**Kick-off memo: substation inspection robot**

Utilities want fewer people walking live high-voltage yards to read meters and look for hot clamps. We will build a battery-driven wheeled robot that patrols taught routes and aims a thermal and a daylight camera at preset targets. Plan for 200 a year.

**Getting about**
- Yard roads are concrete and asphalt, with ramps up to 20°. It must climb them and stay put with the power off.
- Patrol speed is at least 1.2 m/s.
- It turns on the spot within a 1 m circle.
- It passes an 800 mm gate with its wheels at any angle. Length is at most 850 mm, and height at most 950 mm at any camera aim.
- At least 70 mm is clear under everything but the wheels.
- Mass is at most 85 kg. Fixed handholds must carry the whole robot when a hoist loads it into a van.
- It must notice people and obstacles ahead, and a road edge before a wheel reaches it.

**Looking**
- Each camera weighs up to 1 kg.
- Aim is all round without unwinding, from 80° up to 45° down, with a full turn in 8 s.
- It returns to a preset within 0.25°.
- It also reports air temperature, humidity and gas.

**Power and safety**
- It runs 8 hours on a charge from a 48 V supply and recharges unattended.
- The existing dock has two sprung fingers, 8 mm across, 54 mm apart and 137 mm above the road. They meet the robot's tail and carry 15 A. Allow docking errors of 15 mm sideways and 5 mm in height.
- One stop button must end all motion while the radio link stays alive.

**Environment**
- Outdoors all year, −20 to +40 °C, in rain and sun. Enclosures of cameras and electronics are to IP55.

Processes and suppliers are open.

**Design reasoning**

**What the yard asks of the wheels**

1. **Loads.** At 85 kg the robot weighs 834 N. A 20° ramp takes 834 × (sin 20° + 0.025 cos 20°) = 305 N. Each wheel carries 209 N, or 417 N when uneven ground leaves two diagonal wheels carrying everything.

2. **Four steered, driven wheels.** Car steering with 40° of lock turns about a point 420 / tan 40° = 500 mm off the centreline. With the outer wheel 324 mm further out, it needs over 1.6 m. Skid steering turns on the spot, but dragging the tyres sideways takes about 0.7 × 834 × 210/280 = 438 N, more than the motors give steadily. Four wheels that each steer ±90° roll through the turn.

3. **Hub motors.** Each gives 8 N m at a 100 mm radius, so four give 320 N steadily and 640 N briefly. At 860°/s they run 1.5 m/s. Spring brakes of 10 N m hold 400 N, against the ramp's 285 N.

4. **Kingpin beside the wheel.** A kingpin over the wheel has no side lever, but needs a bracket up over the 200 mm tyre and down to the axle. I put it 62 mm inboard, on a low arm, and pay in torque. A wheel pushing 160 N turns its kingpin with 9.9 N m, and tyre scrub comes on top. A 60 W servo gives 0.19 N m × 100 × 0.8 = 15 N m. A 1:1 AT5 belt carries it along the arm with 15 / 0.0223 = 673 N, or 807 N at the drive's 18 N m peak, to be confirmed with the belt's maker. Two 7005 bearings, back to back, take the wheel's 417 × 0.062 = 26 N m, and 0.7 × 417 × 0.14 = 41 N m more when the tyre slides sideways. The gearbox sees only torque and the belt's pull.

**A rigid frame that opens above and below**

5. **Floor.** The arms bolt to one 6061-T6 plate. With 417 N up and 292 N sideways at a tyre, the outer screw pair sees about 116 N m. Over 71 mm of net width, 10 mm plate takes 98 MPa; 6 mm would take 272, practically its yield of 276. Folded 3 mm 5052 walls and end pans and rolled 2 mm arch liners are welded into a frame that bolts on top. There are no springs, which keeps the corners short.

6. **Access.** The 48 V, 25 Ah pack lies across the robot and slides out behind the left door. Deck, hood, head and tower form one lid on two locating pins. The floor with its four corners drops after eight screws.

7. **Skins.** The two large shells are vacuum-formed 3 mm ABS, since one male tool each suits 200 a year. They form a rain hood that drains downward, so protection lies in the enclosures inside.

**Aiming two cameras without drift**

8. **Two pods on one shaft.** One large housing for both cameras, tilting in a fork, needs its drive, bearings and leads in the fork's thin arms. Pods either side of a narrow head balance each other sideways and share one hollow 20 mm shaft.

9. **Worm drives.** A belt drive needs a brake on each axis. A one-start worm has a lead angle of 4.1° and holds by friction. With 48 teeth and 40% efficiency, a 0.4 N m stepper gives 7.7 N m at most; I rate it at 4. Two 1 kg cameras, 40 mm ahead of the axis, need 0.8 N m plus seal drag. The bracket swings on a pin to set 0.04 mm of play, which is 0.1° at the wheel's 24 mm radius.

10. **Bearings.** On the ramp about 7 kg of head, 123 mm above the pan pair, tips it with 2.9 N m. Two 40 × 62 × 12 angular-contact bearings take that easily and leave a bore for leads. The tilt shaft runs in two 6904 bearings.

**Seeing the road**

11. **Scanner and near sensors.** A laser scanner sits in the rear tower. The pillar that carries the tower's cap hides about 110° ahead of it, so five ultrasonic sensors watch the front. Four infrared sensors, two at each end, lean 35° down and meet the ground about 435 mm ahead of the tyre's contact. They stand turned 10° outward in their housings, so their beams land 28 mm outside the tyres' outer faces. Straight ahead they would land 63 mm inside, and an edge that closes in at less than 8° would meet a wheel first. Stopping from 1.2 m/s at 320 N takes 0.19 m, plus 0.12 m for a 0.1 s reaction. From the full 1.5 m/s it would take 0.45 m, so patrols keep to 1.2 m/s, and go slower downhill.

**Leads through turning joints**

12. Each 8 mm wheel lead passes axle, knuckle and the kingpin's 16 mm bore, then a loose loop in the frame shares the twist. A slip ring feeds the endless pan axis. Leads into the tilt shaft hang in bights that pay out.

13. **Stop.** One contact of the button opens the 100 A contactor, so wheels and steering lose power and eight spring brakes close. The other cuts the 24 V supply of pan, tilt, wiper and cameras. Computer and radio stay on.

**Making**

- Milled 6061: steering arms, knuckles, worm brackets, pan carrier, covers and pod plates. Bearing seats and locating holes need true faces.
- Turned: 42CrMo4 kingpins and worms, 303 spindle and tilt shaft, 6061 caps and pod hubs.
- Extruded 6063, then machined: pedestal base, head housing and pod tubes, which need constant sections.
- Sand-cast A356: the tapering pedestal sleeve, its wall growing toward the feeding end.
- Laser-cut 5052, folded where needed: walls, pans, tray, shelf and lids.
- Moulded ASA, with draft and even walls: 800 belt hoods a year and the three tower shells.
- Printed: air box, drop-sensor housings, sensor bosses and light lenses.
- Bought: motors, gearboxes, belts, worm wheels, bearings, seals, cameras, sensors, drives and battery.

**Assembly and service**

1. Build four corners on the bench; bolt them to the floor, then the converters, network switch, inertial unit and radio.
2. Weld and coat the frame; set it on the floor.
3. Fit drives, charging block, sensor hubs and the loaded shelf.
4. Screw on the lower shell.
5. Build the lid; plug it in, lower it onto its pins, screw it down.
6. Slide in the battery, close the doors, fit the antenna, zero the steering, test the stop.

**Check against the memo**

- Gate: met; 648 mm straight, about 692 mm at the worst steering angle, of 800.
- Length: met, about 762 mm of 850 over contacts and screw heads. Height: met, about 861 mm of 950 at the worst tilt.
- Turning circle: met, about 0.85 m of 1 m.
- Clearance: met, 78 mm against 70, under the axle-cap screws.
- Mass: to be tested. The pieces add up to about 75 kg; the leads come on top.
- Ramp: missed when uneven ground leaves only two wheels gripping. Four give 320 N against 305 N, and their brakes hold 400 N. With only two gripping, their steady 160 N isn't enough to climb, nor their brakes' 200 N to hold. So each hub motor must give 305 × 0.1 / 2 = 15.3 N m steadily, and its brake 20 N m for a share of 285 × 0.1 / 2 = 14.3; room in the rim, mass and tipping in a hard downhill stop have to be worked out. The model below doesn't have such motors and brakes; they, and the buyer's answer on the view toward the tail, hold up its release.
- Speed: met on the level, 1.5 m/s against 1.2. Downhill it stays open: the motors' brief 640 N, less the ramp's 285 N, would stop it from 1.2 m/s in 0.17 m plus 0.12 m of reaction, but grip and tipping have to be worked out first.
- Lifting: 417 N a handle bends its rod to about 127 MPa, against a yield of about 205 for 304; joints to be tested.
- Obstacles and edges: to be tested, above all the scanner's blind sector and the infrared beams, which pass about 30 mm from the skirts' corners. No sensor watches for an edge when the robot drives sideways. The drive program, which the model doesn't include, must therefore let it travel only nose or tail first, and turn on the spot only at taught places clear of edges.
- Camera load and pan: met; 4 N m against 0.8, and the endless pan at 60°/s turns round in 6 s of the 8 allowed.
- Camera tilt: the axis reaches ±90°, but 45° down is missed toward the tail, where deck, tower and air box block the view. Will the buyer accept routes taught so that the robot stops with such a target ahead, at most 45° down? Otherwise head and tower need a new layout, which the model doesn't have.
- Presets: to be tested. The worm's play is 0.1°, but the cameras hang from plates on rubber gaskets, so presets need checking after a pod is opened.
- Air readings: sensor fitted; readings to be tested.
- Eight hours: to be tested. 1,200 Wh leaves 150 W on average; computer, scanner, radio, switch, cameras and contactor take 67 W.
- Docking: met on size; the 44 × 20 mm plates cover the 38 × 18 mm that the fingers can reach. The 15 A isn't shown: the model's charge fuse is rated at just that and may open in steady use. It needs a 20 A fuse, with leads and diode to suit; then unattended charging is to be tested.
- Stop: to be tested on each robot.
- IP55 and temperature: to be tested. The belly is open, so boxed units, fuse block and contactor are bought to IP55. The battery with its protection board, the steering gearmotors with their drives, the hub motors, the laser scanner, the ultrasonic and infrared sensors and the tower's two switches need it too; their entries in the model don't ask for it yet.
- Weak spot: without springs, a 50 mm drop may put far more than 98 MPa in the floor. The peak has to be worked out from the give of tyres and arms, then tested; above 276 MPa the plate must be thicker.

design.py (build123d, millimetres) builds the pieces and their assembly, and ends with product, the parts list, where each made piece names the folder of its shop programs. Part 1 of 4:

FILE: design.py
"""Substation inspection robot: four steered hub wheels, a pan-tilt head with a thermal and a daylight camera, a scanner tower."""

import math
from collections import defaultdict
from contextlib import contextmanager
from functools import cache
from itertools import accumulate, pairwise

from build123d import *


UP, DOWN, LEFT, RIGHT, FORE, AFT = (0, 0, 1), (0, 0, -1), (1, 0, 0), (-1, 0, 0), (0, -1, 0), (0, 1, 0)
ON_FLOOR = (Align.CENTER, Align.CENTER, Align.MIN)
PITCH = {2.5: 0.45, 3: 0.5, 4: 0.7, 5: 0.8, 6: 1, 8: 1.25}
CLEAR = {2.5: 2.9, 3: 3.4, 4: 4.5, 5: 5.5, 6: 6.6}
SUNK = {3: 6.8, 4: 9.1, 5: 11.3}
CLINCH, STANDOFF_HOLE, INSERT_HOLE = {4: 5.4, 5: 6.4, 6: 8.75}, 4.2, 4
TIGHT, SNUG = 0.03, 0.01  # by how much a dowel, and a bearing's outer ring, exceed their holes
KEYS = {20: (6, 4, 2.5), 25: (8, 5, 3.1)}  # DIN 6885, low form, by shaft: wide, high, depth of the seat


def four(x, y, cx=0, cy=0):
    return [(cx + i * x, cy + j * y) for i in (-1, 1) for j in (-1, 1)]


def round_about(r, count, first=0):
    return [(r * math.cos(a), r * math.sin(a)) for a in (math.radians(first + 360 * k / count) for k in range(count))]


def level(spots, z):
    return [(x, y, z) for x, y in spots]


def both(*front):
    return [(x, -y, z) for x, y, z in front] + list(front[::-1])


def stepped(start, *steps, lead=0.5, bore=False):
    """A turned outline as (diameter, z), from steps (diameter, where it ends), with a lead-in on each free edge."""
    points, out = [], -1 if bore else 1
    grooves = [k for k in range(1, len(steps) - 1) if not bore and steps[k][0] < min(steps[k - 1][0], steps[k + 1][0])]
    for k, (d, end) in enumerate(steps):
        before, after = (steps[i][0] if 0 <= i < len(steps) else d - out * 9 for i in (k - 1, k + 1))
        a, b = (min(lead, out * (d - other) / 4) if out * (d - other) > 0.5 and i not in grooves else 0 for i, other in ((k - 1, before), (k + 1, after)))
        points += [(d - out * 2 * a, start), (d, start + a)] if a else [(d, start)]
        points += [(d, end - b), (d - out * 2 * b, end)] if b else [(d, end)]
        start = end
    return points


# Stance
TRACK, WHEELBASE, TYRE_D, TYRE_W = 560, 420, 200, 52
AXLE_Z, AXLE_Y = TYRE_D / 2, WHEELBASE / 2
KING_X, LOCK = 218, 90  # kingpins beside the wheels, and their travel each way
SCRUB = TRACK / 2 - KING_X
PAN_Y, TILT_Z, PAN_POSE, TILT_POSE, TILT_TRAVEL = -121, 756, -39, 22, 90

# Shells. A row is a level of the left half, nose to tail, with the length of its blend into the next.
DECK, SHELL, LAP = 398, 3, 4
HEM, LOWER_TOP, SEAM, SHOULDER_HEM, SHOULDER_END = 150, 360, 342, 302, 214
ARCH, ARCH_END, HATCH_W, HATCH_TOP, ROUTED_R = 152, 334, 122, 294, 11
TOP_ROWS = [  # the tail repeats the nose, but keeps the deck level
    (0, both((171, 363, 290), (179, 204, 290), (275, 146, 290))),
    (10, both((155, 360, 370), (161, 184, 370), (272, 126, 356))),
    (18, [(142, -346, 383), (134, -162, DECK), (222, -76, DECK), (222, 76, DECK), (154, 168, DECK), (148, 312, DECK)]),
    (0, [(86, -204, DECK), (90, -138, DECK), (170, -50, DECK), (170, 50, DECK), (104, 140, DECK), (100, 250, DECK)])]
LOWER_ROWS = [  # its wall lies LAP inside these rows
    (0, both((192, 368, 135), (252, 245, 135), (270, 135, 135))),
    (16, both((179, 364, 256), (244, 228, 256), (267, 156, 255))),
    (16, both((171, 363, 290), (179, 204, 290), (266, 144, 295))),
    (0, both((155, 360, 370), (161, 184, 370), (264, 116, 375)))]
SKIRT_ROWS = [
    (0, both((148, 376, 138), (196, 370, 138), (246, 345, 138), (225, 290, 138))),
    (14, both((147, 374, 187), (194, 368, 200), (241, 342, 212), (221, 290, 204))),
    (0, both((105, 325, 222), (138, 318, 222), (165, 302, 222), (158, 268, 222)))]
BODY_CORNERS, SKIRT_CORNERS = (26, 22, 24), (14, 14, 15, 14)
SKIRT_SCREW_X, SKIRT_SCREW_Z, SLEEVE_HOLE = 118, 169, 10.1  # a steel sleeve takes each M6 screw's force off the shell
LEAD_NOTCH, EYE_NOTCH = (148, 32, 314), (24, 357)  # the lid's leads lift out of these, under the lap
PEDESTAL_GAP, PEDESTAL_SEAL = 3, 4.5  # foam, squeezed by a third
LAP_SCREW_Y, LAP_SCREW_Z, RIVET_NUT_D = (212, 330), 352, 6
DOOR_T, DOOR_HALF, DOOR_TOP, DOOR_EDGE, DOOR_SINK = 10, 108, 300, 3, 3
DOOR_SCREWS = [(s * y, z) for s in (-1, 1) for y, z in ((95, 287), (73, 191))]
DOOR_GASKET, DOOR_GASKET_FOOT = 1.5, 165  # foam, squeezed by a third; it is open below, where the bay drains
BOND = 0.2

# Fittings on the shells
SONAR_D, SONAR_BEZEL, SONAR_DEPTH, NOSE_SONAR_Z, LEAD_HOLE = 22, 25, 13, 226, 8
EYE_X, EYE_Y, EYE_Z, EYE_D = 118, -376, 349, 38
EYE_TAB_W, EYE_TAB_HEM = 40, 328  # the top shell's hem steps down under each eye
CREST_FACE, CREST_LEAN, CREST_PAD, CREST_LEAD_Y = (0, -334, 400), 18, (80, 72, -310), -300
CREST_SCREWS, CREST_SEAT, CREST_SLOPE = four(33, 28, 0, CREST_PAD[2]), 3, ((-360, 383), (-260, 395))
CREST_BORE, CREST_SILL = 36, 8  # behind the sill the sensor's bore is open to the hood, for its lead
LENS_ROWS = [(0, -359, 292, 16, 0), (34, -359, 292, 16, 0), (44, -359, 292, 24, 0), (141, -359, 292, 24, 0), (153, -357, 292, 24, 20),
             (162, -351, 293, 24, 48), (166, -342, 296, 24, 75), (166, -326, 304, 24, 87), (167, -308, 304, 8, 87)]  # x, y, z, height, heading
LED_FROM, LED_TO, LED_W, LED_T, LED_Z, LED_LEAD_X = 6, 136, 8, 2, 292, 70
DROP_AT, DROP_LEAN, DROP_SIZE, DROP_SCREWS = (231, 198, 313), 35, (50, 64, 70), four(20, 27)
DROP_SENSOR, DROP_WINDOW, DROP_LID_T, DROP_LEAD = (26, 24, 44), (20, 38), 1.5, (230, 326)
DROP_TURN, DROP_SETBACK = 10, 2  # degrees by which the sensor looks outboard, and how far it stands back for that
ANTENNA_AT, ANTENNA_FOOT_TOP, ANTENNA_FOOT_D, ANTENNA_D, ANTENNA_TOP = (-204, 341), 228, 32, 25, 530
HANDLE_X, HANDLE_Y, HANDLE_SPAN, HANDLE_RISE, HANDLE_ROD, HANDLE_BEND = 170, -7, 120, 32, 10, 16
FOOT_T, FOOT_W, FOOT_REACH = 3, 22, 17
HANDLE_SCREWS = four(HANDLE_X, HANDLE_SPAN / 2 + FOOT_REACH, 0, HANDLE_Y)  # they hold the lid on the frame
HANDLE_ROOTS = four(HANDLE_X, HANDLE_SPAN / 2, 0, HANDLE_Y)  # screwed to the deck from below

# Frame
FLOOR_TOP, FLOOR_T, FLOOR_END, FRAME_X, FRAME_Y = 120, 10, 278, 102, 345
FLOOR_BREAK, FLOOR_DOWEL_HOLE = 0.5, 6.02  # its edges and the mouths of its reamed and tapped holes are broken on both faces
WALL_T, WALL_R, DECK_T = 3, 4, 6
DECK_TOP = DECK - SHELL
WALL_TOP, WALL_BEND = DECK_TOP - DECK_T, WALL_T + WALL_R
WALL_RAIL, WALL_END_TOP, WALL_FOOT_GAP, WALL_NOTCH, WALL_TONGUE = 110, 275, 45, (30, 203), (154, 178)
WALL_PORTS, WALL_PORT_D = [(0, 350), (-185, 300), (185, 300)], 30
FLOOR_SCREWS, WALL_FOOT = four(84, 140) + four(84, 267), 21
PAN_TOP, HUB_DRIVE_Y = HEM + WALL_T, 316
WALL_FLANGE, WALL_LEDGE, DECK_PINS, DECK_PIN = 26, (182, 95), [(-119, 0), (119, 0)], (6, 12)
DECK_OUTLINE = [(77, -200), (77, -172), (132, -118), (184, -96), (184, 84), (132, 112), (70, 150), (70, 275)]
DECK_PORTS, DECK_PORT_D = [(0, PAN_Y), (0, 200)], 44
PEDESTAL_WAYS = {"daylight": (5, -4, 4), "thermal": (5, 4, 4), "slip ring": (-4, 0, 4), "pan": (-12, 8, 4), "sonar": (0, -14, 3)}  # x, y, size of the lead
TOWER_WAYS = {"stop": (-4, 0, 3), "main switch": (-12, 0, 3), "scanner": (10, -8, 4), "air": (-4, 14, 3)}
LINER_R, LINER_T = 154, 2
LINER_EDGE = [(20, 259), (60, 257), (70, 253), (80, 243), (90, 230), (100, 222), (110, 215), (120, 206), (132, 195), (134, 200), (137, 221), (146, 230), (160, 209)]  # angle, x
TRAY_HALF, TRAY_W, TRAY_T, TRAY_H = 256, 120, 2, 70
BATTERY, BATTERY_LUG_X, BATTERY_LUG_W, BATTERY_TONGUE = (440, 112, 136), 233, 40, (24, 16)  # only the tongue fits under the stop
BATTERY_STOP, BATTERY_STOP_SCREWS, TRAY_DRAINS = (20, 72, 12), [(-230, -26), (-230, 26)], four(170, 40)
SHELF_Z, SHELF_HALF, SHELF_LIP, SHELF_SLOT = 298, 165, 28, (0, 66, 130, 18)
SHELF_SCREWS = [(y, SHELF_Z + 19) for y in (-140, 140)]
SHELF_TOP = SHELF_Z + WALL_T
POWER_BOARD, POWER_BOARD_AT, POWER_BOARD_HOLES, BOARD_T = (150, 84), (0, 8), four(70, 37), 1.6
BOARD_COVER, BOARD_COVER_WALL, BOARD_COVER_SCREWS, BOARD_SEAL_T = (158, 92, 30), 2, [(-85, 0), (85, 0)], 3
CHARGER, CHARGER_Y, CHARGER_SCREWS = (144, 48, 26), 355, [(-64, -17), (64, -17)]
CONTACT, CONTACT_X, CONTACT_SCREWS = (44, 20, 3), 27, [(-14, 0), (14, 0)]
CHARGER_WELL = (8, 26, 4, 9)  # wide, long, middle, floor
CHARGER_Z, CHARGER_SINK = HEM - CHARGER[2], 15
POWER_PLUGS = {"battery": (56, 32), "24 V": (26, 32), "12 V": (-2, 32), "coil": (-22, 32), "stop": (-39, 32), "main switch": (-56, 32),
               "front sensors": (56, -32), "computer": (34, -32), "slip ring": (12, -32), "pan": (-10, -32), "network": (-32, -32), "rear sensors": (-54, -32)}
POWER_LEADS = {"battery": 5, "24 V": 4, "12 V": 4, "coil": 4, "stop": 3, "main switch": 3, "front sensors": 3, "computer": 4, "slip ring": 4, "pan": 4, "network": 3, "rear sensors": 3}
STUD, WHEEL_PLUG, SENSOR_PLUG = (14, 14), (14, 12), (7, 8)  # across and high: an M6 stud with its lug and boot, and the round plugs that pass kingpins and lead holes
# Boxed units: size, fixing holes, sockets, places
UNITS = {
    "Hub drive": ((110, 58, 34), [(-61, 0), (61, 0)], {"right": (-44, 0, WHEEL_PLUG), "left": (44, 0, WHEEL_PLUG), "plus": (-20, -12, STUD), "minus": (20, -12, STUD), "bus": (-10, 14), "steering": (12, 14)},
                  [(0, -HUB_DRIVE_Y, PAN_TOP), (0, HUB_DRIVE_Y, PAN_TOP)]),
    "Network switch": ((100, 64, 28), [(-56, 0), (56, 0)], {"supply": (-40, 0), "computer": (-22, 0), "thermal": (-4, 0), "daylight": (14, 0), "radio": (36, 0)}, [(0, -112, FLOOR_TOP)]),
    "Converter 24 V": ((56, 66, 30), [(0, -39), (0, 39)], {"board": (0, -14)}, [(42, 112, FLOOR_TOP)]),
    "Converter 12 V": ((56, 66, 30), [(0, -39), (0, 39)], {"board": (0, -14)}, [(-42, 112, FLOOR_TOP)]),
    "Inertial unit": ((36, 36, 14), [(0, -24), (0, 24)], {"computer": (6, 0)}, [(50, 0, FLOOR_TOP)]),
    "Radio": ((80, 90, 14), [(0, -51), (0, 51)], {"antenna": (-30, 30), "network": (20, -30)}, [(-25, 0, FLOOR_TOP)]),
    "Computer": ((140, 110, 40), four(76, 40), {"front bus": (-54, 40), "network": (-32, 40), "inertial": (-10, 40), "scanner": (12, 40), "supply": (34, 40), "rear bus": (56, 40), "battery": (56, -10)}, [(0, -102, SHELF_TOP)]),
    "Fuse block": ((76, 44, 30), [(0, -28), (0, 28)], {"plus": (-28, -11), "minus": (-9, -11), "battery minus": (10, -11, STUD), "battery plus": (28, -11, STUD),
                   "drives": (-28, 11, STUD), "rear minus": (-9, 11, STUD), "board": (10, 11), "front minus": (28, 11, STUD)}, [(46, 122, SHELF_TOP)]),
    "Contactor": ((76, 44, 36), [(0, -28), (0, 28)], {"front": (-28, -11, STUD), "coil": (20, -11), "rear": (-18, 11, STUD), "supply": (10, 11, STUD)}, [(-46, 122, SHELF_TOP)]),
    "Sensor hub": ((84, 40, 18), [(-48, 0), (48, 0)], {k: (16 * (k // 2 - 2), 8 - 16 * (k % 2), SENSOR_PLUG) for k in range(10)}, [])}
EAR_T, SOCKET, SENSOR_HUB_AT, BATTERY_PLUG = 3, (14, 12, 6), (-285, 262), (230, 28, 123)
BATTERY_POLES = {"plus": -8, "minus": 1, "data": 9}  # along its plug


def unit_holes(z):
    return [(x + a, y + b) for _, holes, _, spots in UNITS.values() for x, y, top in spots if top == z for a, b in holes]


# Steering corner, about its kingpin with +x outboard
ARM_W, ARM_TOP, HEEL, HEEL_W, BELT_WELL, CHEEK_TOP = 54, 154.5, (-206, -121), 84, (-201, 58), 180
KING_SEAT, KING_SEAT_TOP, KING_BEARING, KING_CLIP = 47 - SNUG, 152.5, (25, 47, 12), (49.5, 1.85)
KING_SEAT_FOOT = KING_SEAT_TOP - 2 * KING_BEARING[2]
ARM_POCKETS, ARM_POCKET_FLOOR = [(-72, 40, 38), (-162, 70, 40)], 128
ARM_DRAIN, ARM_DRAINS = CLEAR[6], [(x, 0) for x, _, _ in ARM_POCKETS]  # each pocket drains downward, the heel's through the floor
ARM_SCREWS, ARM_DOWELS, STOP_PINS = four(30, 30, -165), [(-165, -30), (-165, 30)], [(-32, -20), (-32, 20)]
ARM_DOWEL, ARM_DOWEL_OUT, DIAMOND = (6, 14), 6, (5.99, 1, 3.6)  # the second is a diamond pin: across its lands, their width, across its waist; it takes up 0.1 of their distance
STOP_PIN, STOP_PIN_DEPTH = (8, 28), 16  # the knuckle meets them 3 degrees past full lock
BELT_SPAN, PULLEY_D, PULLEY_TEETH, PULLEY_Z, BELT_W, BELT_T = 170, 43.4, 28, (156.5, 177.5), 20, 1.5  # AT5, 480 long, 1:1
PLATE_T, PLATE_ENDS, PLATE_SCREWS, GEARBOX_SCREWS = 6, (-36, 47), four(26, 35.5), round_about(35, 4, 45)  # gearbox flange 60, spigot 50, holes on 70
HOOD_TOP, HOOD_END, HOOD_WALL, HOOD_SCREWS, HOOD_SEAT, HOOD_WELL = 202, -115, 2.2, [(-42, -11), (-102, -11)], 186.5, 8.2
SHUT_OFF = 3.5  # degrees by which the hood's open end leans, where the halves of the mould meet
WHEEL_LEAD, KING_BORE, HOOD_LEAD_Z, HOOD_LEAD_W = 8, 16, 195, 10
KNUCKLE_Z, KNUCKLE_TIP, KNUCKLE_STEP = (88, 113), 37, (19, 95)
KNUCKLE_SCREWS, KNUCKLE_DOWEL, CAP_SCREWS, CAP_T = four(13.5, 13.5), (-19, 0), [(28.5, -16), (28.5, 16)], 10
AXLE_D, AXLE_FLAT, AXLE_END = 16, 6, 16
KING_KEY, KING_RELIEF = (166, 16), (22.7, 175, 178)
KINGPIN = (stepped(110, (19.97, 113), (50, 119), (32, KING_SEAT_FOOT), (25, KING_RELIEF[1]), KING_RELIEF[::2], (25, 186)), stepped(110, (KING_BORE, 186), lead=1, bore=True))

# Wheel, with +z outboard
RIM_D, RIM_HALF, FACE_D, TRIM_TOP, TRIM_SKIN, SPOKE_W, CENTRE_RING = 158, 22, 121, 44, 2.5, 3.5, (19, 26)
TRIM = ([(161, RIM_HALF), (162, 22.5), (162, 28), (124, TRIM_TOP)], [(FACE_D + 1, RIM_HALF), (FACE_D, 22.5), (FACE_D, TRIM_TOP - TRIM_SKIN)])
TRIM_SCREWS, TREAD_BLOCKS = round_about(68, 3, 60), 30
WHEEL_TURNS = {(-1, -1): 10, (-1, 1): -8, (1, -1): 0, (1, 1): 0}

# Pedestal, about the pan axis
BASE_W, BASE_R, BASE_WALL, BASE_TOP, BASE_SPIGOT = 152, 18, 5, 495, (147.7, 3)
TIE_SCREWS, BASE_SCREWS = four(58, 58), four(64, 30)  # the foot screws inside
PANEL, PANEL_Z, PANEL_SCREWS, PANEL_SONAR, PANEL_PORT = (92, 90, 3), 444, four(37, 36), -21, (56, 60)
PANEL_VENTS, MEMBRANE = [(-8, 20), (0, 20), (8, 20)], (24, 7, 0.4)
SLEEVE_W, SLEEVE_TOP, SLEEVE_WALLS, SLEEVE_MOUTHS, MOUTH_DEPTH = (156, 144), 632, (8, 4.5), (148, 138.5), 4
CARRIER_PLATE, COLLAR_D, COLLAR_TOP, PUCK_D, PUCK_Z = 637, 140, 651, 133, 614
PAN_BEARING, PAN_SEAT, PAN_CAP_D, PAN_CAP_TOP, PAN_CAP_SCREWS = (40, 62, 12), (621, 645), 130, 655, four(35, 35)
PAN_CAP_FOOT, PAN_CAP_GAP = 642, 0.3  # the cap bears on the outer rings, clear of the carrier
CORD, GROOVE_DEPTH, GROOVE_W, PAN_GROOVE, TILT_GROOVE = 2, 1.6, 2.5, 644.5, 3.5  # O-rings of the caps, squeezed by a fifth
PAN_CAP = (stepped(PAN_CAP_FOOT, (PAN_CAP_D - 0.1, PAN_GROOVE), (PAN_CAP_D - 2 * GROOVE_DEPTH, PAN_GROOVE + GROOVE_W), (PAN_CAP_D - 0.1, PAN_CAP_TOP), lead=1),
           stepped(PAN_CAP_FOOT, (PAN_BEARING[1] + 0.2, PAN_SEAT[1]), (56, 647), (47, 649), (55, PAN_CAP_TOP), bore=True))
HEAD_FLOOR, SPINDLE_SCREWS, SPINDLE_RELIEF, PAN_NUT = 668, round_about(30, 4, 45), (38.5, 620, 622), (52, 5.5)
SPINDLE = (stepped(578, (19.98, PUCK_Z), (30, PUCK_Z + 1), (40, SPINDLE_RELIEF[1]), SPINDLE_RELIEF[::2], (40, PAN_SEAT[1]), (45, 663), (72, HEAD_FLOOR), (24.96, 671), lead=0.4), stepped(578, (12, 671), lead=1, bore=True))
AXIS_BOARD, AXIS_BOARD_HOLES, PAN_BOARD_AT, SPACER = (70, 34), [(-26, 0), (26, 0)], (-11, 49), 6
AXIS_PLUGS = {"supply": (-14, 12), "motor": (22, -12), "encoder": (22, 12), "left pod": (-22, -12), "right pod": (5, 12)}
HANGER_X, HANGER_DROP, HANGER_T, HANGER_W, HANGER_SCREWS, SLIP_RING_SCREWS = -32, 44, 3, 38, [(-47, -12), (-47, 12)], [(0, -15), (0, 15)]

# Worm drive of pan and tilt, about the wheel's middle with +z toward the face that carries it
MODULE, WHEEL_TEETH, WORM_D, WORM_PLAY, WHEEL_FACE, WHEEL_HUB = 1, 48, 14, 0.04, 10, (32, 14)  # 0.1 degree of play
WORM_X, WORM_LEAD = (MODULE * WHEEL_TEETH + WORM_D) / 2, math.pi * MODULE
WHEEL_OD = MODULE * (WHEEL_TEETH + 3)
WORM_START, WORM_THREAD, WORM_BORE, WORM_BEARING = -25, (16, 34), 16, (8, 22, 7)
WORM_SHANK, WORM_OD = 11.4, WORM_D + 2 * MODULE
WORM_BEVEL = (WORM_OD - WORM_SHANK) / 2  # the thread is bevelled to its root at both ends, so that it runs out blunt
WORM_BLANK = [(WORM_SHANK, WORM_THREAD[0]), (WORM_OD, WORM_THREAD[0] + WORM_BEVEL), (WORM_OD, WORM_THREAD[1] - WORM_BEVEL), (WORM_SHANK, WORM_THREAD[1])]
WORM = (sorted(stepped(0, (WORM_SHANK, 49), (WORM_BEARING[0], 62), lead=0.4) + WORM_BLANK, key=lambda point: point[1]), [])
WHEEL_SET_Z, MOUNT, BRACKET_X, BRACKET_Y, BRACKET_GAP, BRACKET_HALF = 9.5, 27, (12, 51), (-28, 31), 23, 21
BRACKET_TAPS, BRACKET_HOLES = [(40, -20.5), (46, -2), (40, 20.5)], [(46, -10), (46, 6), (46, 17)]
BRACKET_PIVOT, PIVOT_PIN = (47, -18), (3, 12)  # the bracket swings about this pin, in the play of its screws, to set the backlash
KEEPER, KEEPER_BORE, KEEPER_SCREWS, READER_SCREWS = (32, 25, 2), 18.5, four(12.5, 9), [(24, -7), (24, 7)]
STEPPER_SCREWS = four(15.5, 15.5)  # NEMA 17

# Head, about the tilt axis
HEAD_W, HEAD_Z, HEAD_HALF, HEAD_WALL, HEAD_R = 135, (HEAD_FLOOR - TILT_Z, 48), 59, 9, 8
HEAD_INSIDE = HEAD_W / 2 - HEAD_WALL
COVER_T, COVER_SINK, GASKET_SHEET, GASKET_T = 5, 3, 1.5, 1.2  # the gaskets as cut, and as squeezed
COVER_SCREWS = [(s * x, z) for s in (-1, 1) for x, z in ((28, HEAD_Z[1] - 4.5), (28, HEAD_Z[0] + 4.5), (63, 15), (63, -70))]
TILT_BOARD_AT = (-32, -30)
TILT_BEARING, TILT_CAP_BORE, TILT_CAP_SCREWS = (20, 37, 9), 52, round_about(33, 4, 45)
TILT_CAP = (stepped(0, (TILT_CAP_BORE - 0.05, TILT_GROOVE), (TILT_CAP_BORE - 2 * GROOVE_DEPTH, TILT_GROOVE + GROOVE_W), (TILT_CAP_BORE - 0.05, HEAD_WALL), (80, 15)),
            stepped(0, (TILT_BEARING[1] - SNUG, 9), (27.5, 10), (30, 15), lead=0.4, bore=True))
TILT_WHEEL_X, TILT_END, TILT_SLOT, SHORT_KEY, POD_KEY_X = HEAD_INSIDE - MOUNT, 99, (-22, 40, 10), 12, 86
TILT_SPRING, TILT_CLIP, TILT_CLIPS = 2, (19, 1.3, 1.2), (74.2, 95.5)  # a wave spring preloads the bearings; each pod lies between two circlips
TILT_GROOVES = [(x, x + TILT_CLIP[1]) for x in TILT_CLIPS]
TILT_SHAFT = (stepped(-TILT_END, *(step for a, b in TILT_GROOVES[::-1] for step in ((20, -b), (TILT_CLIP[0], -a))), (20, TILT_SPRING - HEAD_INSIDE), (24, TILT_WHEEL_X - WHEEL_FACE / 2),
                      *(step for a, b in TILT_GROOVES for step in ((20, a), (TILT_CLIP[0], b))), (20, TILT_END)), stepped(-TILT_END, (12, TILT_END), lead=1, bore=True))
TILT_PIN, TILT_PIN_R, TILT_TRACK = (5, 14), 22, (6, 3, TILT_TRAVEL + 2)  # a pin of each pod runs in an arc of the cap, and stops 3 degrees past the travel

# Pods
POD_X, POD_W, POD_H, POD_HALF, POD_R, POD_WALL, POD_PLATE = 128, 103, 110, 83, 10, 3, 6
POD_SCREWS, HUB_SCREWS, HUB_SET_Z = four(44, 47.5), round_about(22.5, 4, 45), 14
HUB_CORD, HUB_RECESS, HUB_WASHER = 3, (25, 3.8), (20.1, 28, 1)  # its O-ring lies ahead of the key, shut in by the washer
POD_HUB = (stepped(0, (29.9, POD_WALL), (56, 9), (34, 19)), stepped(0, HUB_RECESS, (20.02, 19), lead=0.3, bore=True))
WINDOW_Z, WINDOW_T, THERMAL_D, DAYLIGHT_D, MICROPHONE_AT = -6, 3, 50, 54, (34, 30)
LAMPS, LIGHT_SENSOR_AT = [(-20, 38), (20, 38)], (0, 45)
WIPER_AT, WIPER_LENGTH, WIPER_PARK, WIPER_SWEEP, WIPER_Z = (-35, -27), 73, -23, 90, (1, 5, 9)
WIPER_STUB, WIPER_SCREW_X, WIPER_W, WIPER_T, BLADE_FROM, BLADE_SADDLE = 14, 9.5, 7, 0.4, 15, (10, 6.5)
WIPER_KNEE, WIPER_BEND, WIPER_BEND_R, WIPER_FREE = 16, 8, 2, 4  # the arm is a leaf spring; bent 4 degrees further, it presses with 1.6 N
HEATER, DESICCANT, DESICCANT_Z = (48, 60, 0.8), (40, 30, 6), 18
SLED_Z, SLED_T, SLED_W, SLED_H, SLED_NOSE, SLED_FOOT, CAMERA_SCREWS = -36, 3, 44, 14, -66, 18, [(0, -55), (0, -20)]
SLED_SCREWS = [(s * 14, SLED_Z - SLED_H / 2) for s in (-1, 1)]

# Tower
TOWER_W, TOWER_BACK, TOWER_WALL, TOWER_CORNERS, TOWER_DRAFT, TOWER_BREAK = 135, 282, 3, (10, 22), 1, 0.5
TOWER_FRONT = {DECK: 58, 470: 60, 567: 88, 626: 112, 688: 132}  # z: y
TOWER_SEAM, TOWER_NECK, TOWER_TOP = 567, 626, 688
CAP_EAVES, CAP_BEVEL, PILLAR_BACK, SCANNER_Y, SCANNER, SCANNER_TOP = 657, 7, 176, 221, (103, 72), 676
SCANNER_SCREWS, CAP_POSTS, POST_TOP = four(28, 24), [(-40, 145), (0, 145), (40, 145)], 674
TOWER_FILLET, ROOT_FILLET = TOWER_WALL / 2, 0.8  # in the cap's inside corners and round its posts; at the roots of its cross wall and bosses
SCANNER_PLATE, SCANNER_HOLE, SCANNER_SEAL = (118, 154, 5), 106, (3.6, 5)  # the scanner stands on the posts; a foam collar round it is squeezed by 30%
SCANNER_LEG = SCANNER_TOP - SCANNER[1] - TOWER_SEAM - SCANNER_PLATE[2]
TOWER_Y = 178
TOWER_SCREWS, TOWER_POST = four(53, 67, 0, TOWER_Y), (12, TOWER_SEAM - TOWER_WALL - DECK)
STOP_BUTTON_Z, MAIN_SWITCH_Z, PANEL_HOLE = 525, 460, 22.25
FLANK, FLANK_T = [(146, 478), (255, 478), (255, 624), (122, 624), (98, 567)], 2
FLANK_BUTTONS, FLANK_CAPS = [(120, 552), (151, 507), (244, 492), (133, 606), (162, 606)], [(111, 553), (136, 507), (244, 596)]
FLANK_SCREWS = FLANK_BUTTONS + FLANK_CAPS
AIR_BOX, AIR_BOX_TOP = [(-66, 150), (-116, 150), (-135, 186), (-135, 282), (-66, 282)], 472
AIR_LID, AIR_LID_AT, AIR_LID_SCREWS, AIR_BOX_SCREWS, AIR_LEAD = (78, 64), (238, 433), four(32, 26), [(220, 433), (250, 433)], (235, 457)


# Features that many pieces share

def rod(d, length, at, way=UP):
    return Solid.make_cylinder(d / 2, length, Plane(at, z_dir=way))


def drill(d, depth, spots, way=DOWN, point=False):
    for at in spots:
        add(rod(d, depth, at, way), mode=Mode.SUBTRACT)
        if point:
            add(Solid.make_cone(d / 2, 0, 0.3 * d, Plane(Vector(at) + Vector(way) * depth, z_dir=way)), mode=Mode.SUBTRACT)


def tap(d, depth, spots, way=DOWN):
    """Blind tapped holes."""
    drill(round(d - PITCH[d], 2), depth + 2 * PITCH[d], spots, way, point=True)
    drill(d, depth, spots, way)


def ream(d, depth, spots, way=DOWN):
    """Blind reamed holes."""
    drill(round(d) - 0.25, depth + 0.6, spots, way, point=True)
    drill(d, depth, spots, way)


def cone(d0, d1, at, z1, mode=Mode.ADD):
    """An upright boss or hole with draft."""
    add(Solid.make_cone(d0 / 2, d1 / 2, z1 - at[2], Plane(at)), mode=mode)


def lead_in(d, at, way=DOWN, size=0.5):
    add(Solid.make_cone(d / 2 + size, d / 2, size, Plane(at, z_dir=way)), mode=Mode.SUBTRACT)


def countersink(m, depth, spots, way=DOWN):
    drill(CLEAR[m], depth, spots, way)
    for at in spots:
        lead_in(CLEAR[m], at, way, (SUNK[m] - CLEAR[m]) / 2)


def turned(outside, inside=()):
    """Revolves about z what lies between two outlines of (diameter, z)."""
    inside = list(inside) or [(0, outside[0][1])]
    inside += [(0, inside[-1][1]), (0, outside[-1][1])] if inside[-1][1] != outside[-1][1] else []
    points = [(d / 2, z) for d, z in [*outside, *inside[::-1]]]
    with BuildSketch(Plane.XZ) as half:
        Polygon(*(p for k, p in enumerate(points) if p != points[k - 1]), align=None)
    revolve(half.sketch, Axis.Z)


def ring(bore, outside, z0, z1):
    turned([(outside, z0), (outside, z1)], [(bore, z0), (bore, z1)])


def slab(sketch, z0, z1, mode=Mode.ADD, plane=Plane.XY):
    extrude(plane.offset(z0) * sketch, z1 - z0, dir=plane.z_dir, mode=mode)


def oblong(w, h, r=0.0, x=0.0, y=0.0):
    with BuildSketch() as s, Locations((x, y)):
        RectangleRounded(w, h, r) if r else Rectangle(w, h)
    return s.sketch


def outline(points, r=0.0):
    with BuildSketch() as s:
        Polygon(*points, align=None)
        if r:
            fillet(s.vertices(), r)
    return s.sketch


def fold(a, b, out, way, leg, t, r):
    """A square bend and its leg, along the edge a to b of the sheet's inner face; out leaves the sheet, way is where the leg points."""
    a, out, way = Vector(a), Vector(out), Vector(way)
    at = lambda u, v: a + out * u + way * v
    s = math.sqrt(0.5)
    rim = [Edge.make_three_point_arc(at(0, 0), at(r * s, r - r * s), at(r, r)), Edge.make_line(at(r, r), at(r, r + leg)), Edge.make_line(at(r, r + leg), at(r + t, r + leg)),
           Edge.make_line(at(r + t, r + leg), at(r + t, r)), Edge.make_three_point_arc(at(r + t, r), at((r + t) * s, r - (r + t) * s), at(0, -t)), Edge.make_line(at(0, -t), at(0, 0))]
    add(Solid.extrude(Face(Wire(rim)), Vector(b) - a))


def key_floor(d):
    return d / 2 - KEYS[d][2]


def key_seat(d, z, length):
    slab(oblong(KEYS[d][0], length, KEYS[d][0] / 2 - 0.01, 0, z), key_floor(d), d, Mode.SUBTRACT, Plane.YZ)


def hub_keyway(d):
    """How far a hub's keyway reaches from the axis."""
    return key_floor(d) + KEYS[d][1] + 0.3


def keyway(d, z0, z1):
    slab(oblong(hub_keyway(d), KEYS[d][0], 0, hub_keyway(d) / 2), z0, z1, Mode.SUBTRACT)


def skin(rows, corners, inset=0.0, count=32, level_top=True):
    """A faceted body with blended edges, lofted through the rows; inset moves every face inward by that much."""
    rings = [[Vector(p) for p in half] + [Vector(-x, y, z) for x, y, z in half[::-1]] for _, half in rows]
    corners = [*corners, *corners[::-1]] * 2
    steps = [min(max((q - p).length for p, q in zip(a, b)), 90) for a, b in zip(rings, rings[1:])]
    at = [0, *accumulate(steps)]
    rates = [[(q - p) / h for p, q in zip(a, b)] for a, b, h in zip(rings, rings[1:], steps)]

    def section(s):
        points = [p + v * s for p, v in zip(rings[0], rates[0])]
        for k in range(1, len(steps)):
            knee, u = rows[k][0], s - at[k]
            past = max(u, 0) if abs(u) >= knee else (u + knee) ** 2 / (4 * knee)
            points = [p + (w - v) * past for p, v, w in zip(points, rates[k - 1], rates[k])]
        return [(p + (points[i - 1] - p).normalized() * c, p, p + (points[(i + 1) % len(points)] - p).normalized() * c) for i, (p, c) in enumerate(zip(points, corners))]

    wires = []
    for k in range(count):
        s, arcs = at[-1] * k / (count - 1), []
        for (a, p, b), (a2, _, b2) in zip(section(s), section(s + 0.01)):
            m, n = (p - a).cross(a2 - a).normalized(), (b - p).cross(b2 - b).normalized()
            moves = [m, (m + n) / (1 + m.dot(n)), n]
            if k in (0, count - 1):
                moves = [Vector(UP) if k and level_top else Vector(v.X, v.Y, 0) * (v.length**2 / (v.X**2 + v.Y**2)) for v in moves]
            arcs.append([q - v * inset for q, v in zip((a, p, b), moves)])
            if k == count - 1:
                arcs[-1] = [Vector(q.X, q.Y, rings[-1][0].Z - inset * level_top) for q in arcs[-1]]
        wires.append(Wire([e for c, d in zip(arcs, arcs[1:] + arcs[:1]) for e in (Edge.make_bezier(*c), Edge.make_line(c[2], d[0]))]))
    return Solid.make_loft(wires)


@cache
def top_body(inset=0.0):
    return skin(TOP_ROWS, BODY_CORNERS, inset, 40)


@cache
def lower_wall(inset=0.0):
    return skin(LOWER_ROWS, BODY_CORNERS, LAP + inset, level_top=False)


@cache
def skirt(inset=0.0):
    return skin(SKIRT_ROWS, SKIRT_CORNERS, inset, 24)


@cache
def lower_body(inset=0.0):
    return lower_wall(inset) + skirt(inset)


@cache
def on_skin(body, at, way):
    """The plane, facing out, in which a line along `way` first meets the body."""
    point, normal = min(body().find_intersection_points(Axis(at, way)), key=lambda hit: hit[0].dot(Vector(way)))
    normal *= -1 if normal.dot(Vector(way)) > 0 else 1
    return Plane(point, Vector(UP).cross(normal), normal)


def lap_seats():
    return [on_skin(top_body, (s * 400, e * y, LAP_SCREW_Z), (-s, 0, 0)) for s in (-1, 1) for e in (-1, 1) for y in LAP_SCREW_Y]


def skirt_seats():
    return [on_skin(skirt, (s * SKIRT_SCREW_X, e * 400, SKIRT_SCREW_Z), (0, -e, 0)) for s in (-1, 1) for e in (-1, 1)]


def sonar_seats():
    return [on_skin(lower_wall, (0, e * 400, NOSE_SONAR_Z), (0, -e, 0)) for e in (-1, 1)]


def crest_seats():
    return [on_skin(top_body, (x, y, DECK + 20), DOWN) for x, y in CREST_SCREWS]


def door_plane(side):
    """The flank under a door; its x and y are the robot's y and z."""
    flank = on_skin(lower_wall, (side * 400, 0, HEM), (-side, 0, 0))
    return flank.shift_origin(flank.from_local_coords((0, -HEM)))


def door_seats():
    return [door_plane(s).shift_origin(door_plane(s).from_local_coords(at)) for s in (-1, 1) for at in DOOR_SCREWS]


def pierce(d, seats, depth=12):
    for seat in seats:
        drill(d, depth, [seat.origin + seat.z_dir * 2], -seat.z_dir)


def sensor_leads():
    """Holes through the top shell for the leads of the eyes and the drop sensors: start, direction, depth."""
    return [((s * EYE_X, EYE_Y, EYE_Z), AFT, 40) for s in (-1, 1)] + [((s * DROP_LEAD[0], e * 200, DROP_LEAD[1]), (0, -e, 0), 60) for s in (-1, 1) for e in (-1, 1)]


# Shells and their fittings

def side_openings():
    """Both arches, the battery hatch and the notches for the drop sensors' leads, seen from the side."""
    with BuildSketch() as s:
        with Locations((-AXLE_Y, AXLE_Z), (AXLE_Y, AXLE_Z)):
            Circle(ARCH)
        with Locations((0, HEM + 130)):
            Rectangle(2 * ARCH_END, 300, mode=Mode.INTERSECT)
        with Locations((0, HEM - 20)):
            Rectangle(HATCH_W - 2, HATCH_TOP - HEM + 20, align=(Align.CENTER, Align.MIN))
        with Locations((-LEAD_NOTCH[0], LEAD_NOTCH[2]), (LEAD_NOTCH[0], LEAD_NOTCH[2])):
            Rectangle(LEAD_NOTCH[1], LOWER_TOP - LEAD_NOTCH[2] + ROUTED_R + 2, align=(Align.CENTER, Align.MIN))
        fillet(s.vertices(), ROUTED_R)
    return s.sketch


def make_lower_shell():
    """One piece with both skirts."""
    with BuildPart() as p:
        add(lower_body())
        slab(oblong(900, 900), HEM + 0.5, LOWER_TOP, Mode.INTERSECT)
        add(lower_body(SHELL), mode=Mode.SUBTRACT)
        slab(side_openings(), -400, 400, Mode.SUBTRACT, Plane.YZ)
        pierce(RIVET_NUT_D, [seat.offset(-LAP) for seat in lap_seats()] + door_seats())
        pierce(SLEEVE_HOLE, skirt_seats())
        pierce(SONAR_D, sonar_seats())
        drill(EYE_NOTCH[0], 40, [(s * EYE_X, EYE_Y, EYE_NOTCH[1]) for s in (-1, 1)], AFT)
        drill(LEAD_HOLE, 30, [(s * LED_LEAD_X, EYE_Y, LED_Z) for s in (-1, 1)], AFT)
        drill(LEAD_HOLE, 40, [(*ANTENNA_AT, ANTENNA_FOOT_TOP)])
    return p.part


def round_pedestal(gap):
    return oblong(BASE_W + 2 * gap, BASE_W + 2 * gap, BASE_R + gap, 0, PAN_Y)


def make_pedestal_seal():
    squeeze = (PEDESTAL_SEAL - PEDESTAL_GAP) / 2
    with BuildPart() as p:
        slab(round_pedestal(PEDESTAL_GAP + squeeze), 0, SHELL)
        slab(round_pedestal(-squeeze), 0, SHELL, Mode.SUBTRACT)
    return p.part


def make_top_shell():
    with BuildPart() as p:
        add(top_body())
        hem = [(-400, SEAM), (-SHOULDER_END, SEAM), (-SHOULDER_END, SHOULDER_HEM), (SHOULDER_END, SHOULDER_HEM), (SHOULDER_END, SEAM), (400, SEAM), (400, 420), (-400, 420)]
        tabs = [Pos(s * EYE_X, EYE_Y, EYE_TAB_HEM) * Box(EYE_TAB_W, 80, 40, align=ON_FLOOR, mode=Mode.PRIVATE) for s in (-1, 1)]
        add(extrude(Plane.YZ * outline(hem), 400, both=True, mode=Mode.PRIVATE) + tabs, mode=Mode.INTERSECT)
        add(top_body(SHELL), mode=Mode.SUBTRACT)
        slab(round_pedestal(PEDESTAL_GAP), DECK - 15, DECK + 5, Mode.SUBTRACT)
        drill(DECK_PORT_D, 10, level(DECK_PORTS[1:], DECK + 2))
        drill(SLEEVE_HOLE, 10, level(HANDLE_SCREWS + HANDLE_ROOTS + TOWER_SCREWS, DECK + 2))
        pierce(INSERT_HOLE, crest_seats())
        drill(LEAD_HOLE, 25, [(0, CREST_LEAD_Y, DECK)])
        pierce(CLEAR[4], lap_seats())
        for at, way, depth in sensor_leads():
            drill(LEAD_HOLE, depth, [at], way)
    return p.part


def door_outline(inset=0.0, foot=HEM):
    with BuildSketch() as s:
        with Locations((0, foot)):
            Rectangle(2 * (DOOR_HALF - inset), DOOR_TOP - inset - foot, align=(Align.CENTER, Align.MIN))
        with Locations((-AXLE_Y, AXLE_Z), (AXLE_Y, AXLE_Z)):
            Circle(ARCH + 2 + inset, mode=Mode.SUBTRACT)
        fillet(s.vertices(), 6 - inset)
    return s.sketch


def make_door_gasket():
    with BuildPart() as p:
        slab(door_outline(0.5, DOOR_GASKET_FOOT), 0, DOOR_GASKET)
        slab(oblong(HATCH_W - 2, 2 * (HATCH_TOP - HEM), ROUTED_R, 0, HEM), 0, DOOR_GASKET, Mode.SUBTRACT)
        drill(9.5, DOOR_GASKET, level(DOOR_SCREWS, DOOR_GASKET))
    return p.part


def make_side_door():
    with BuildPart() as p:
        slab(door_outline(), 0, DOOR_T)
        fillet(p.edges().group_by(Axis.Z)[-1], DOOR_EDGE)
        drill(CLEAR[4], DOOR_T, level(DOOR_SCREWS, DOOR_T))
        drill(8.5, DOOR_SINK, level(DOOR_SCREWS, DOOR_T))
    return p.part


def led_plane():
    return on_skin(lower_wall, (0, -400, LED_Z), AFT)


@cache
def make_light_lens_left():
    """The light strip is two halves that meet in the middle"""
    with BuildPart() as p:
        sections = [Plane((x, y, z), (math.sin(math.radians(a)), -math.cos(math.radians(a)), 0), (-math.cos(math.radians(a)), -math.sin(math.radians(a)), 0)) * oblong(15, h, min(6, h / 2 - 1)) for x, y, z, h, a in LENS_ROWS]
        loft([s.faces()[0] for s in sections], ruled=True)
        add(lower_wall(-BOND), mode=Mode.SUBTRACT)
        slab(oblong(LED_TO - LED_FROM + 1, LED_W + 1, 0, (LED_TO + LED_FROM) / 2), -2, LED_T + 0.5, Mode.SUBTRACT, led_plane())
    return p.part


def make_light_lens_right():
    return mirror(make_light_lens_left(), Plane.YZ)


def make_eye_boss():
    """Carries an ultrasonic sensor on the hood's front edge; drawn in the place of the left one."""
    with BuildPart() as p:
        add(rod(EYE_D, 36, (EYE_X, EYE_Y, EYE_Z), AFT))
        chamfer(p.edges().sort_by(Axis.Y)[0], 2.5)
        add(top_body(-BOND), mode=Mode.SUBTRACT)
        add(top_body(-BOND).moved(Location((2 * EYE_X, 0.05, 0))), mode=Mode.SUBTRACT)
        drill(SONAR_D, 40, [(EYE_X, EYE_Y, EYE_Z)], AFT)
    return p.part


def crest_plane():
    return Plane(CREST_FACE, LEFT, (0, -math.cos(math.radians(CREST_LEAN)), math.sin(math.radians(CREST_LEAN))))


def make_crest_boss():
    """The raised sensor boss in the middle of the hood."""
    w, length, y = CREST_PAD
    with BuildPart() as p:
        slab(oblong(w, length, 8, 0, y), 370, 400)
        slab(outline([*CREST_SLOPE, *((v, 420) for v, _ in CREST_SLOPE[::-1])]), -50, 50, Mode.SUBTRACT, Plane.YZ)
        loft([(crest_plane().offset(-back) * oblong(width, height, r, 0, -drop)).faces()[0] for back, width, height, r, drop in ((0, 38, 46, 17, 5), (8, 44, 52, 19, 5), (38, 46, 56, 20, 3), (54, 30, 34, 12, 2))], ruled=True)
        for seat in crest_seats():
            add(rod(9, 6, seat.offset(CREST_SEAT).origin, -seat.z_dir))
            drill(9, 4, [seat.offset(CREST_SEAT).origin], seat.z_dir)
        add(top_body(-BOND), mode=Mode.SUBTRACT)
        drill(SONAR_D, CREST_BORE, [CREST_FACE], -crest_plane().z_dir)
        slab(oblong(SONAR_D, SONAR_D, 0, 0, -SONAR_D / 2), -CREST_BORE, -CREST_SILL, Mode.SUBTRACT, crest_plane())
        pierce(CLEAR[3], [seat.offset(CREST_SEAT) for seat in crest_seats()])
    return p.part


def drop_place():
    """The rear left drop sensor's housing: +x outboard, +y the way it faces."""
    return Location(DROP_AT, (-DROP_LEAN, 0, 0))


def drop_seat():
    """Turns the sensor in its housing, so that its beam lands outside the tyre."""
    x, y = (DROP_SIZE[0] - DROP_SENSOR[0]) / 2, DROP_SIZE[1] / 2 - 3
    return Pos(x, y - DROP_SETBACK, 0) * Rot(0, 0, -DROP_TURN) * Pos(-x, -y, 0)


@cache
def make_drop_housing_a():
    """Rear left and front right; it is bonded to the shoulder."""
    w, length, h = DROP_SIZE
    side = Plane.YZ.offset(w / 2)
    with BuildPart() as room:
        slab(oblong(DROP_SENSOR[1] + 5, DROP_SENSOR[2] + 0.4, 2, (length - DROP_SENSOR[1] - 11) / 2), w / 2 - DROP_SENSOR[0] - 0.2, w, plane=Plane.YZ)
        slab(oblong(DROP_WINDOW[0] + 0.6, DROP_WINDOW[1] + 0.6, 2, w / 2 - DROP_SENSOR[0] / 2), -length, -length / 4, plane=Plane.XZ)
    with BuildPart() as blank:
        slab(oblong(length, h, 8), -w / 2, w / 2, plane=Plane.YZ)
        slab(oblong(length - 20, DROP_SENSOR[2] - 8, 2, -1), w / 2 - DROP_SENSOR[0] - 0.2, w, Mode.SUBTRACT, Plane.YZ)  # for the lead
        add(room.part.moved(drop_seat()), mode=Mode.SUBTRACT)
        drill(1.75, 9.5, [side.from_local_coords(at) for at in DROP_SCREWS], RIGHT)
    with BuildPart() as p:
        add(blank.part.moved(drop_place()))
        add(top_body(-BOND), mode=Mode.SUBTRACT)
        extrude(top_body(-BOND).faces().sort_by(Axis.Z)[0], 20, dir=DOWN, mode=Mode.SUBTRACT)
        add(lower_wall(-1), mode=Mode.SUBTRACT)
        drill(LEAD_HOLE, 45, [(DROP_LEAD[0], 195, DROP_LEAD[1])], FORE)
    return p.part


def make_drop_housing_b():
    return mirror(make_drop_housing_a(), Plane.YZ)


def make_drop_lid():
    with BuildPart() as p:
        slab(oblong(DROP_SIZE[1] - 2, DROP_SIZE[2] - 2, 12), 0, DROP_LID_T)
        drill(2.5, DROP_LID_T, level(DROP_SCREWS, DROP_LID_T))
    return p.part


def make_antenna_foot():
    with BuildPart() as p:
        add(rod(ANTENNA_FOOT_D, 30, (*ANTENNA_AT, ANTENNA_FOOT_TOP), DOWN))
        chamfer(p.edges().sort_by(Axis.Z)[-1], 2)
        add(skirt(-BOND), mode=Mode.SUBTRACT)
        add(lower_wall(-2), mode=Mode.SUBTRACT)
        drill(16, 40, [(*ANTENNA_AT, ANTENNA_FOOT_TOP)])  # N bulkhead
    return p.part


def make_handle():
    with BuildPart() as p:
        with BuildLine(Plane.YZ) as way:
            FilletPolyline((-HANDLE_SPAN / 2, 0), (-HANDLE_SPAN / 2, HANDLE_RISE), (HANDLE_SPAN / 2, HANDLE_RISE), (HANDLE_SPAN / 2, 0), radius=HANDLE_BEND)
        with BuildSketch(), Locations((0, -HANDLE_SPAN / 2)):
            Circle(HANDLE_ROD / 2)
        sweep(path=way.line)
        tap(5, 10, [(0, e * HANDLE_SPAN / 2, 0) for e in (-1, 1)], UP)
    return p.part


def make_handle_foot():
    with BuildPart() as p:
        slab(oblong(FOOT_W, FOOT_REACH + 19, 8, 0, FOOT_REACH / 2 - 0.5), 0, FOOT_T)
        drill(CLEAR[6], FOOT_T, [(0, FOOT_REACH, FOOT_T)])
        drill(CLEAR[5], FOOT_T, [(0, 0, FOOT_T)])
    return p.part


# Frame

def from_corners(spots):
    """Spots of a steering corner, in all four corners."""
    return [(s * (KING_X + x), e * AXLE_Y + s * y) for s in (-1, 1) for e in (-1, 1) for x, y in spots]


def floor_fittings():
    """Its reamed and its tapped holes."""
    return (FLOOR_DOWEL_HOLE, from_corners(ARM_DOWELS)), (4, unit_holes(FLOOR_TOP))


def drilled_floor():
    with BuildPart() as p:
        slab(oblong(2 * FRAME_X, 2 * FLOOR_END, 4), FLOOR_TOP - FLOOR_T, FLOOR_TOP)
        for d, spots in ((CLEAR[6], from_corners(ARM_SCREWS) + FLOOR_SCREWS), (ARM_DRAIN, from_corners(ARM_DRAINS[1:])), *floor_fittings()):
            drill(d, FLOOR_T, level(spots, FLOOR_TOP))
    return p.part


def make_floor_plate():
    with BuildPart() as p:
        add(drilled_floor())
        chamfer([e for face in p.faces().filter_by(Plane.XY) for e in face.outer_wire().edges()], FLOOR_BREAK)
        for d, spots in floor_fittings():
            for x, y in spots:
                lead_in(d, (x, y, FLOOR_TOP), DOWN, FLOOR_BREAK)
                lead_in(d, (x, y, FLOOR_TOP - FLOOR_T), UP, FLOOR_BREAK)
    return p.part


def tongue_plane():
    """The face of the wall's end flange that the skirt is screwed to."""
    return skirt_seats()[-1].offset(-SHELL)

def make_side_wall():
    foot, top, inside, (low, high) = FLOOR_TOP + WALL_BEND, WALL_TOP - WALL_BEND, FRAME_X - WALL_T, WALL_TONGUE
    root = tongue_plane().offset(-WALL_BEND)
    tip = [(root.origin.Y - (z - root.origin.Z) * root.z_dir.Z / root.z_dir.Y, z) for z in (low, high)]
    half = [(FLOOR_END, foot), (FLOOR_END + 20, HEM), (FRAME_Y, HEM), (FRAME_Y, low), *tip, (FRAME_Y, high), (FRAME_Y, WALL_END_TOP), (WALL_RAIL, top)]
    ledge = [(FRAME_X + WALL_R + WALL_FLANGE, WALL_RAIL), WALL_LEDGE]
    with BuildPart() as p:
        slab(outline(half + [(-y, z) for y, z in half[::-1]]), inside, FRAME_X, plane=Plane.YZ)
        for e in (-1, 1):
            slab(oblong(2 * WALL_NOTCH[0], 2 * (WALL_NOTCH[1] - FLOOR_TOP), 2, e * AXLE_Y, FLOOR_TOP), 0, 200, Mode.SUBTRACT, Plane.YZ)
            fold((inside, e * (AXLE_Y + WALL_FOOT_GAP), foot), (inside, e * FLOOR_END, foot), DOWN, RIGHT, WALL_FOOT, WALL_T, WALL_R)
            fold(*((FRAME_X, e * y, z) for y, z in tip), (0, e * root.z_dir.Y, root.z_dir.Z), LEFT, 26, WALL_T, WALL_R)
            seat = skirt_seats()[2 + (e > 0)].offset(-SHELL)
            drill(CLINCH[6], WALL_T, [seat.origin], -seat.z_dir)
        fold((inside, WALL_FOOT_GAP - AXLE_Y, foot), (inside, AXLE_Y - WALL_FOOT_GAP, foot), DOWN, RIGHT, WALL_FOOT, WALL_T, WALL_R)
        fold((FRAME_X, -WALL_RAIL, top), (FRAME_X, WALL_RAIL, top), UP, LEFT, WALL_FLANGE, WALL_T, WALL_R)
        slab(outline([(x, -y) for x, y in ledge] + ledge[::-1]), WALL_TOP - WALL_T, WALL_TOP)
        slab(oblong(TRAY_W + 0.4, HATCH_TOP - HEM, 0, 0, (HATCH_TOP + HEM) / 2), inside, FRAME_X, Mode.SUBTRACT, Plane.YZ)
        drill(WALL_PORT_D, WALL_T, [(FRAME_X, *at) for at in WALL_PORTS], RIGHT)
        drill(CLEAR[4], WALL_T, [(FRAME_X, *at) for at in SHELF_SCREWS], RIGHT)
        drill(CLINCH[4], WALL_T, [(FRAME_X, SENSOR_HUB_AT[0] + y, SENSOR_HUB_AT[1]) for y, _ in UNITS["Sensor hub"][1]], RIGHT)
        drill(CLINCH[6], WALL_T, level([at for at in FLOOR_SCREWS if at[0] > 0], FLOOR_TOP), UP)
        drill(CLEAR[6], WALL_T, level(DECK_PINS[1:], WALL_TOP))
        drill(CLINCH[6], WALL_T, [(abs(x), y * math.copysign(1, x), WALL_TOP) for x, y in HANDLE_SCREWS])  # two for either side
    return p.part


@cache
def make_arch_liner_a():
    """Rear left and front right, about the axle."""
    first, last = LINER_EDGE[0][0], LINER_EDGE[-1][0]
    spoke = lambda a: Plane((0, 0, 0), LEFT, (0, -math.sin(math.radians(a)), -math.cos(math.radians(a))))
    with BuildPart() as p:
        revolve(spoke(first) * oblong(160, LINER_T, 0, FRAME_X + 80, LINER_R + LINER_T / 2), Axis((0, 0, 0), RIGHT), last - first)
        edge = [(first - 2, LINER_EDGE[0][1]), *LINER_EDGE[1:-1], (last + 2, LINER_EDGE[-1][1] - 3)]
        loft([(spoke(a) * oblong(100, 60, 0, x + 50, LINER_R)).faces()[0] for a, x in edge], ruled=True, mode=Mode.SUBTRACT)
    return p.part


def make_arch_liner_b():
    return mirror(make_arch_liner_a(), Plane.XZ)


def make_battery_tray():
    half = TRAY_W / 2 - 2 * TRAY_T
    with BuildPart() as p:
        slab(oblong(2 * TRAY_HALF, 2 * half), HEM, HEM + TRAY_T)
        for e in (-1, 1):
            fold((-TRAY_HALF, e * half, HEM + TRAY_T), (TRAY_HALF, e * half, HEM + TRAY_T), (0, e, 0), UP, TRAY_H - 2 * TRAY_T, TRAY_T, TRAY_T)
        for d, spots in ((CLINCH[6], [(BATTERY_LUG_X, 0)]), (CLINCH[5], BATTERY_STOP_SCREWS), (8, TRAY_DRAINS)):
            drill(d, TRAY_T, level(spots, HEM), UP)
    return p.part


def make_battery_stop():
    """The pack ends against it, and its tongue is held down under it."""
    length, w, h = BATTERY_STOP
    x = -(BATTERY[0] + length) / 2
    with BuildPart() as p:
        slab(oblong(length, w, 3, x), 0, h)
        slab(oblong(length, BATTERY_TONGUE[0] + 5, 0, x), 0, EAR_T + 0.3, Mode.SUBTRACT)
        drill(CLEAR[5], h, level(BATTERY_STOP_SCREWS, h))
    return p.part


def make_end_pan():
    """Steps up from the floor behind each skirt; in the front one, the holes for the charging block stay empty."""
    half, root = FRAME_X - WALL_T, FLOOR_END + WALL_BEND
    with BuildPart() as p:
        slab(oblong(2 * half, FRAME_Y - root, 0, 0, (FRAME_Y + root) / 2), HEM, PAN_TOP)
        fold((-half, root, HEM), (half, root, HEM), FORE, DOWN, HEM - WALL_R - FLOOR_TOP, WALL_T, WALL_R)
        drill(CLINCH[4], WALL_T, level([at for at in unit_holes(PAN_TOP) if at[1] > 0], PAN_TOP))
        drill(CLINCH[5], WALL_T, [(x, CHARGER_Y + y, PAN_TOP) for x, y in CHARGER_SCREWS])
    return p.part


def board_cover_holes():
    return [(x + POWER_BOARD_AT[0], y + POWER_BOARD_AT[1]) for x, y in BOARD_COVER_SCREWS]


def make_shelf():
    half = FRAME_X - WALL_T - WALL_BEND
    with BuildPart() as p:
        slab(oblong(2 * half, 2 * SHELF_HALF), SHELF_Z, SHELF_TOP)
        for s in (-1, 1):
            fold((s * half, -SHELF_HALF, SHELF_TOP), (s * half, SHELF_HALF, SHELF_TOP), (s, 0, 0), UP, SHELF_LIP - WALL_BEND, WALL_T, WALL_R)
            drill(CLINCH[4], WALL_T, [(s * (FRAME_X - WALL_T), *at) for at in SHELF_SCREWS], (-s, 0, 0))
        slab(oblong(*SHELF_SLOT[2:], 8, *SHELF_SLOT[:2]), SHELF_Z, SHELF_TOP, Mode.SUBTRACT)
        drill(CLINCH[4], WALL_T, level(unit_holes(SHELF_TOP) + board_cover_holes(), SHELF_TOP))
        drill(STANDOFF_HOLE, WALL_T, [(x + POWER_BOARD_AT[0], y + POWER_BOARD_AT[1], SHELF_TOP) for x, y in POWER_BOARD_HOLES])
    return p.part


def make_deck_plate():
    with BuildPart() as p:
        slab(outline(DECK_OUTLINE + [(-x, y) for x, y in DECK_OUTLINE[::-1]], 8), WALL_TOP, DECK_TOP)
        for d, spots in ((DECK_PORT_D, DECK_PORTS), (DECK_PIN[0] - TIGHT, DECK_PINS), (CLEAR[6], TOWER_SCREWS + HANDLE_SCREWS), (6, [(x, y + PAN_Y) for x, y in BASE_SCREWS])):
            drill(d, DECK_T, level(spots, DECK_TOP))
        countersink(5, DECK_T, level(HANDLE_ROOTS, WALL_TOP), UP)
    return p.part


def make_charging_block():
    w, length, h = CHARGER
    with BuildPart() as p:
        slab(oblong(w, length, 4), 0, h)
        drill(CLEAR[5], h, level(CHARGER_SCREWS, h))
        drill(10, CHARGER_SINK, level(CHARGER_SCREWS, 0), UP)
        for s in (-1, 1):
            slab(oblong(*CHARGER_WELL[:2], 3.5, s * CONTACT_X, CHARGER_WELL[2]), CHARGER_WELL[3], h, Mode.SUBTRACT)
            drill(6, 12, [(s * CONTACT_X, length / 2, h / 2)], FORE)
        tap(3, 11, [(s * CONTACT_X + x, length / 2, h / 2) for s in (-1, 1) for x, _ in CONTACT_SCREWS], FORE)
    return p.part


def make_charging_contact():
    with BuildPart() as p:
        slab(oblong(*CONTACT[:2], 3), 0, CONTACT[2])
        countersink(3, CONTACT[2], level(CONTACT_SCREWS, CONTACT[2]))
    return p.part


def board(size, holes):
    with BuildPart() as p:
        slab(oblong(*size), 0, BOARD_T)
        drill(3.2, BOARD_T, level(holes, BOARD_T))
    return p.part


def make_power_board():
    return board(POWER_BOARD, POWER_BOARD_HOLES)


def make_board_cover():
    """Shuts the power board in against the shelf; the plugs pass its two slots."""
    w, length, h = BOARD_COVER
    with BuildPart() as p:
        slab(oblong(w, length, 3), 0, h)
        slab(oblong(2 * BOARD_COVER_SCREWS[1][0] + 11, 11, 5), 0, h)
        slab(oblong(w - 2 * BOARD_COVER_WALL, length - 2 * BOARD_COVER_WALL, 1), 0, h - BOARD_COVER_WALL, Mode.SUBTRACT)
        for y in sorted({y for _, y in POWER_PLUGS.values()}):
            slab(oblong(130, 14, 3, 0, y), 0, h, Mode.SUBTRACT)
        drill(CLEAR[4], h, level(BOARD_COVER_SCREWS, h))
    return p.part
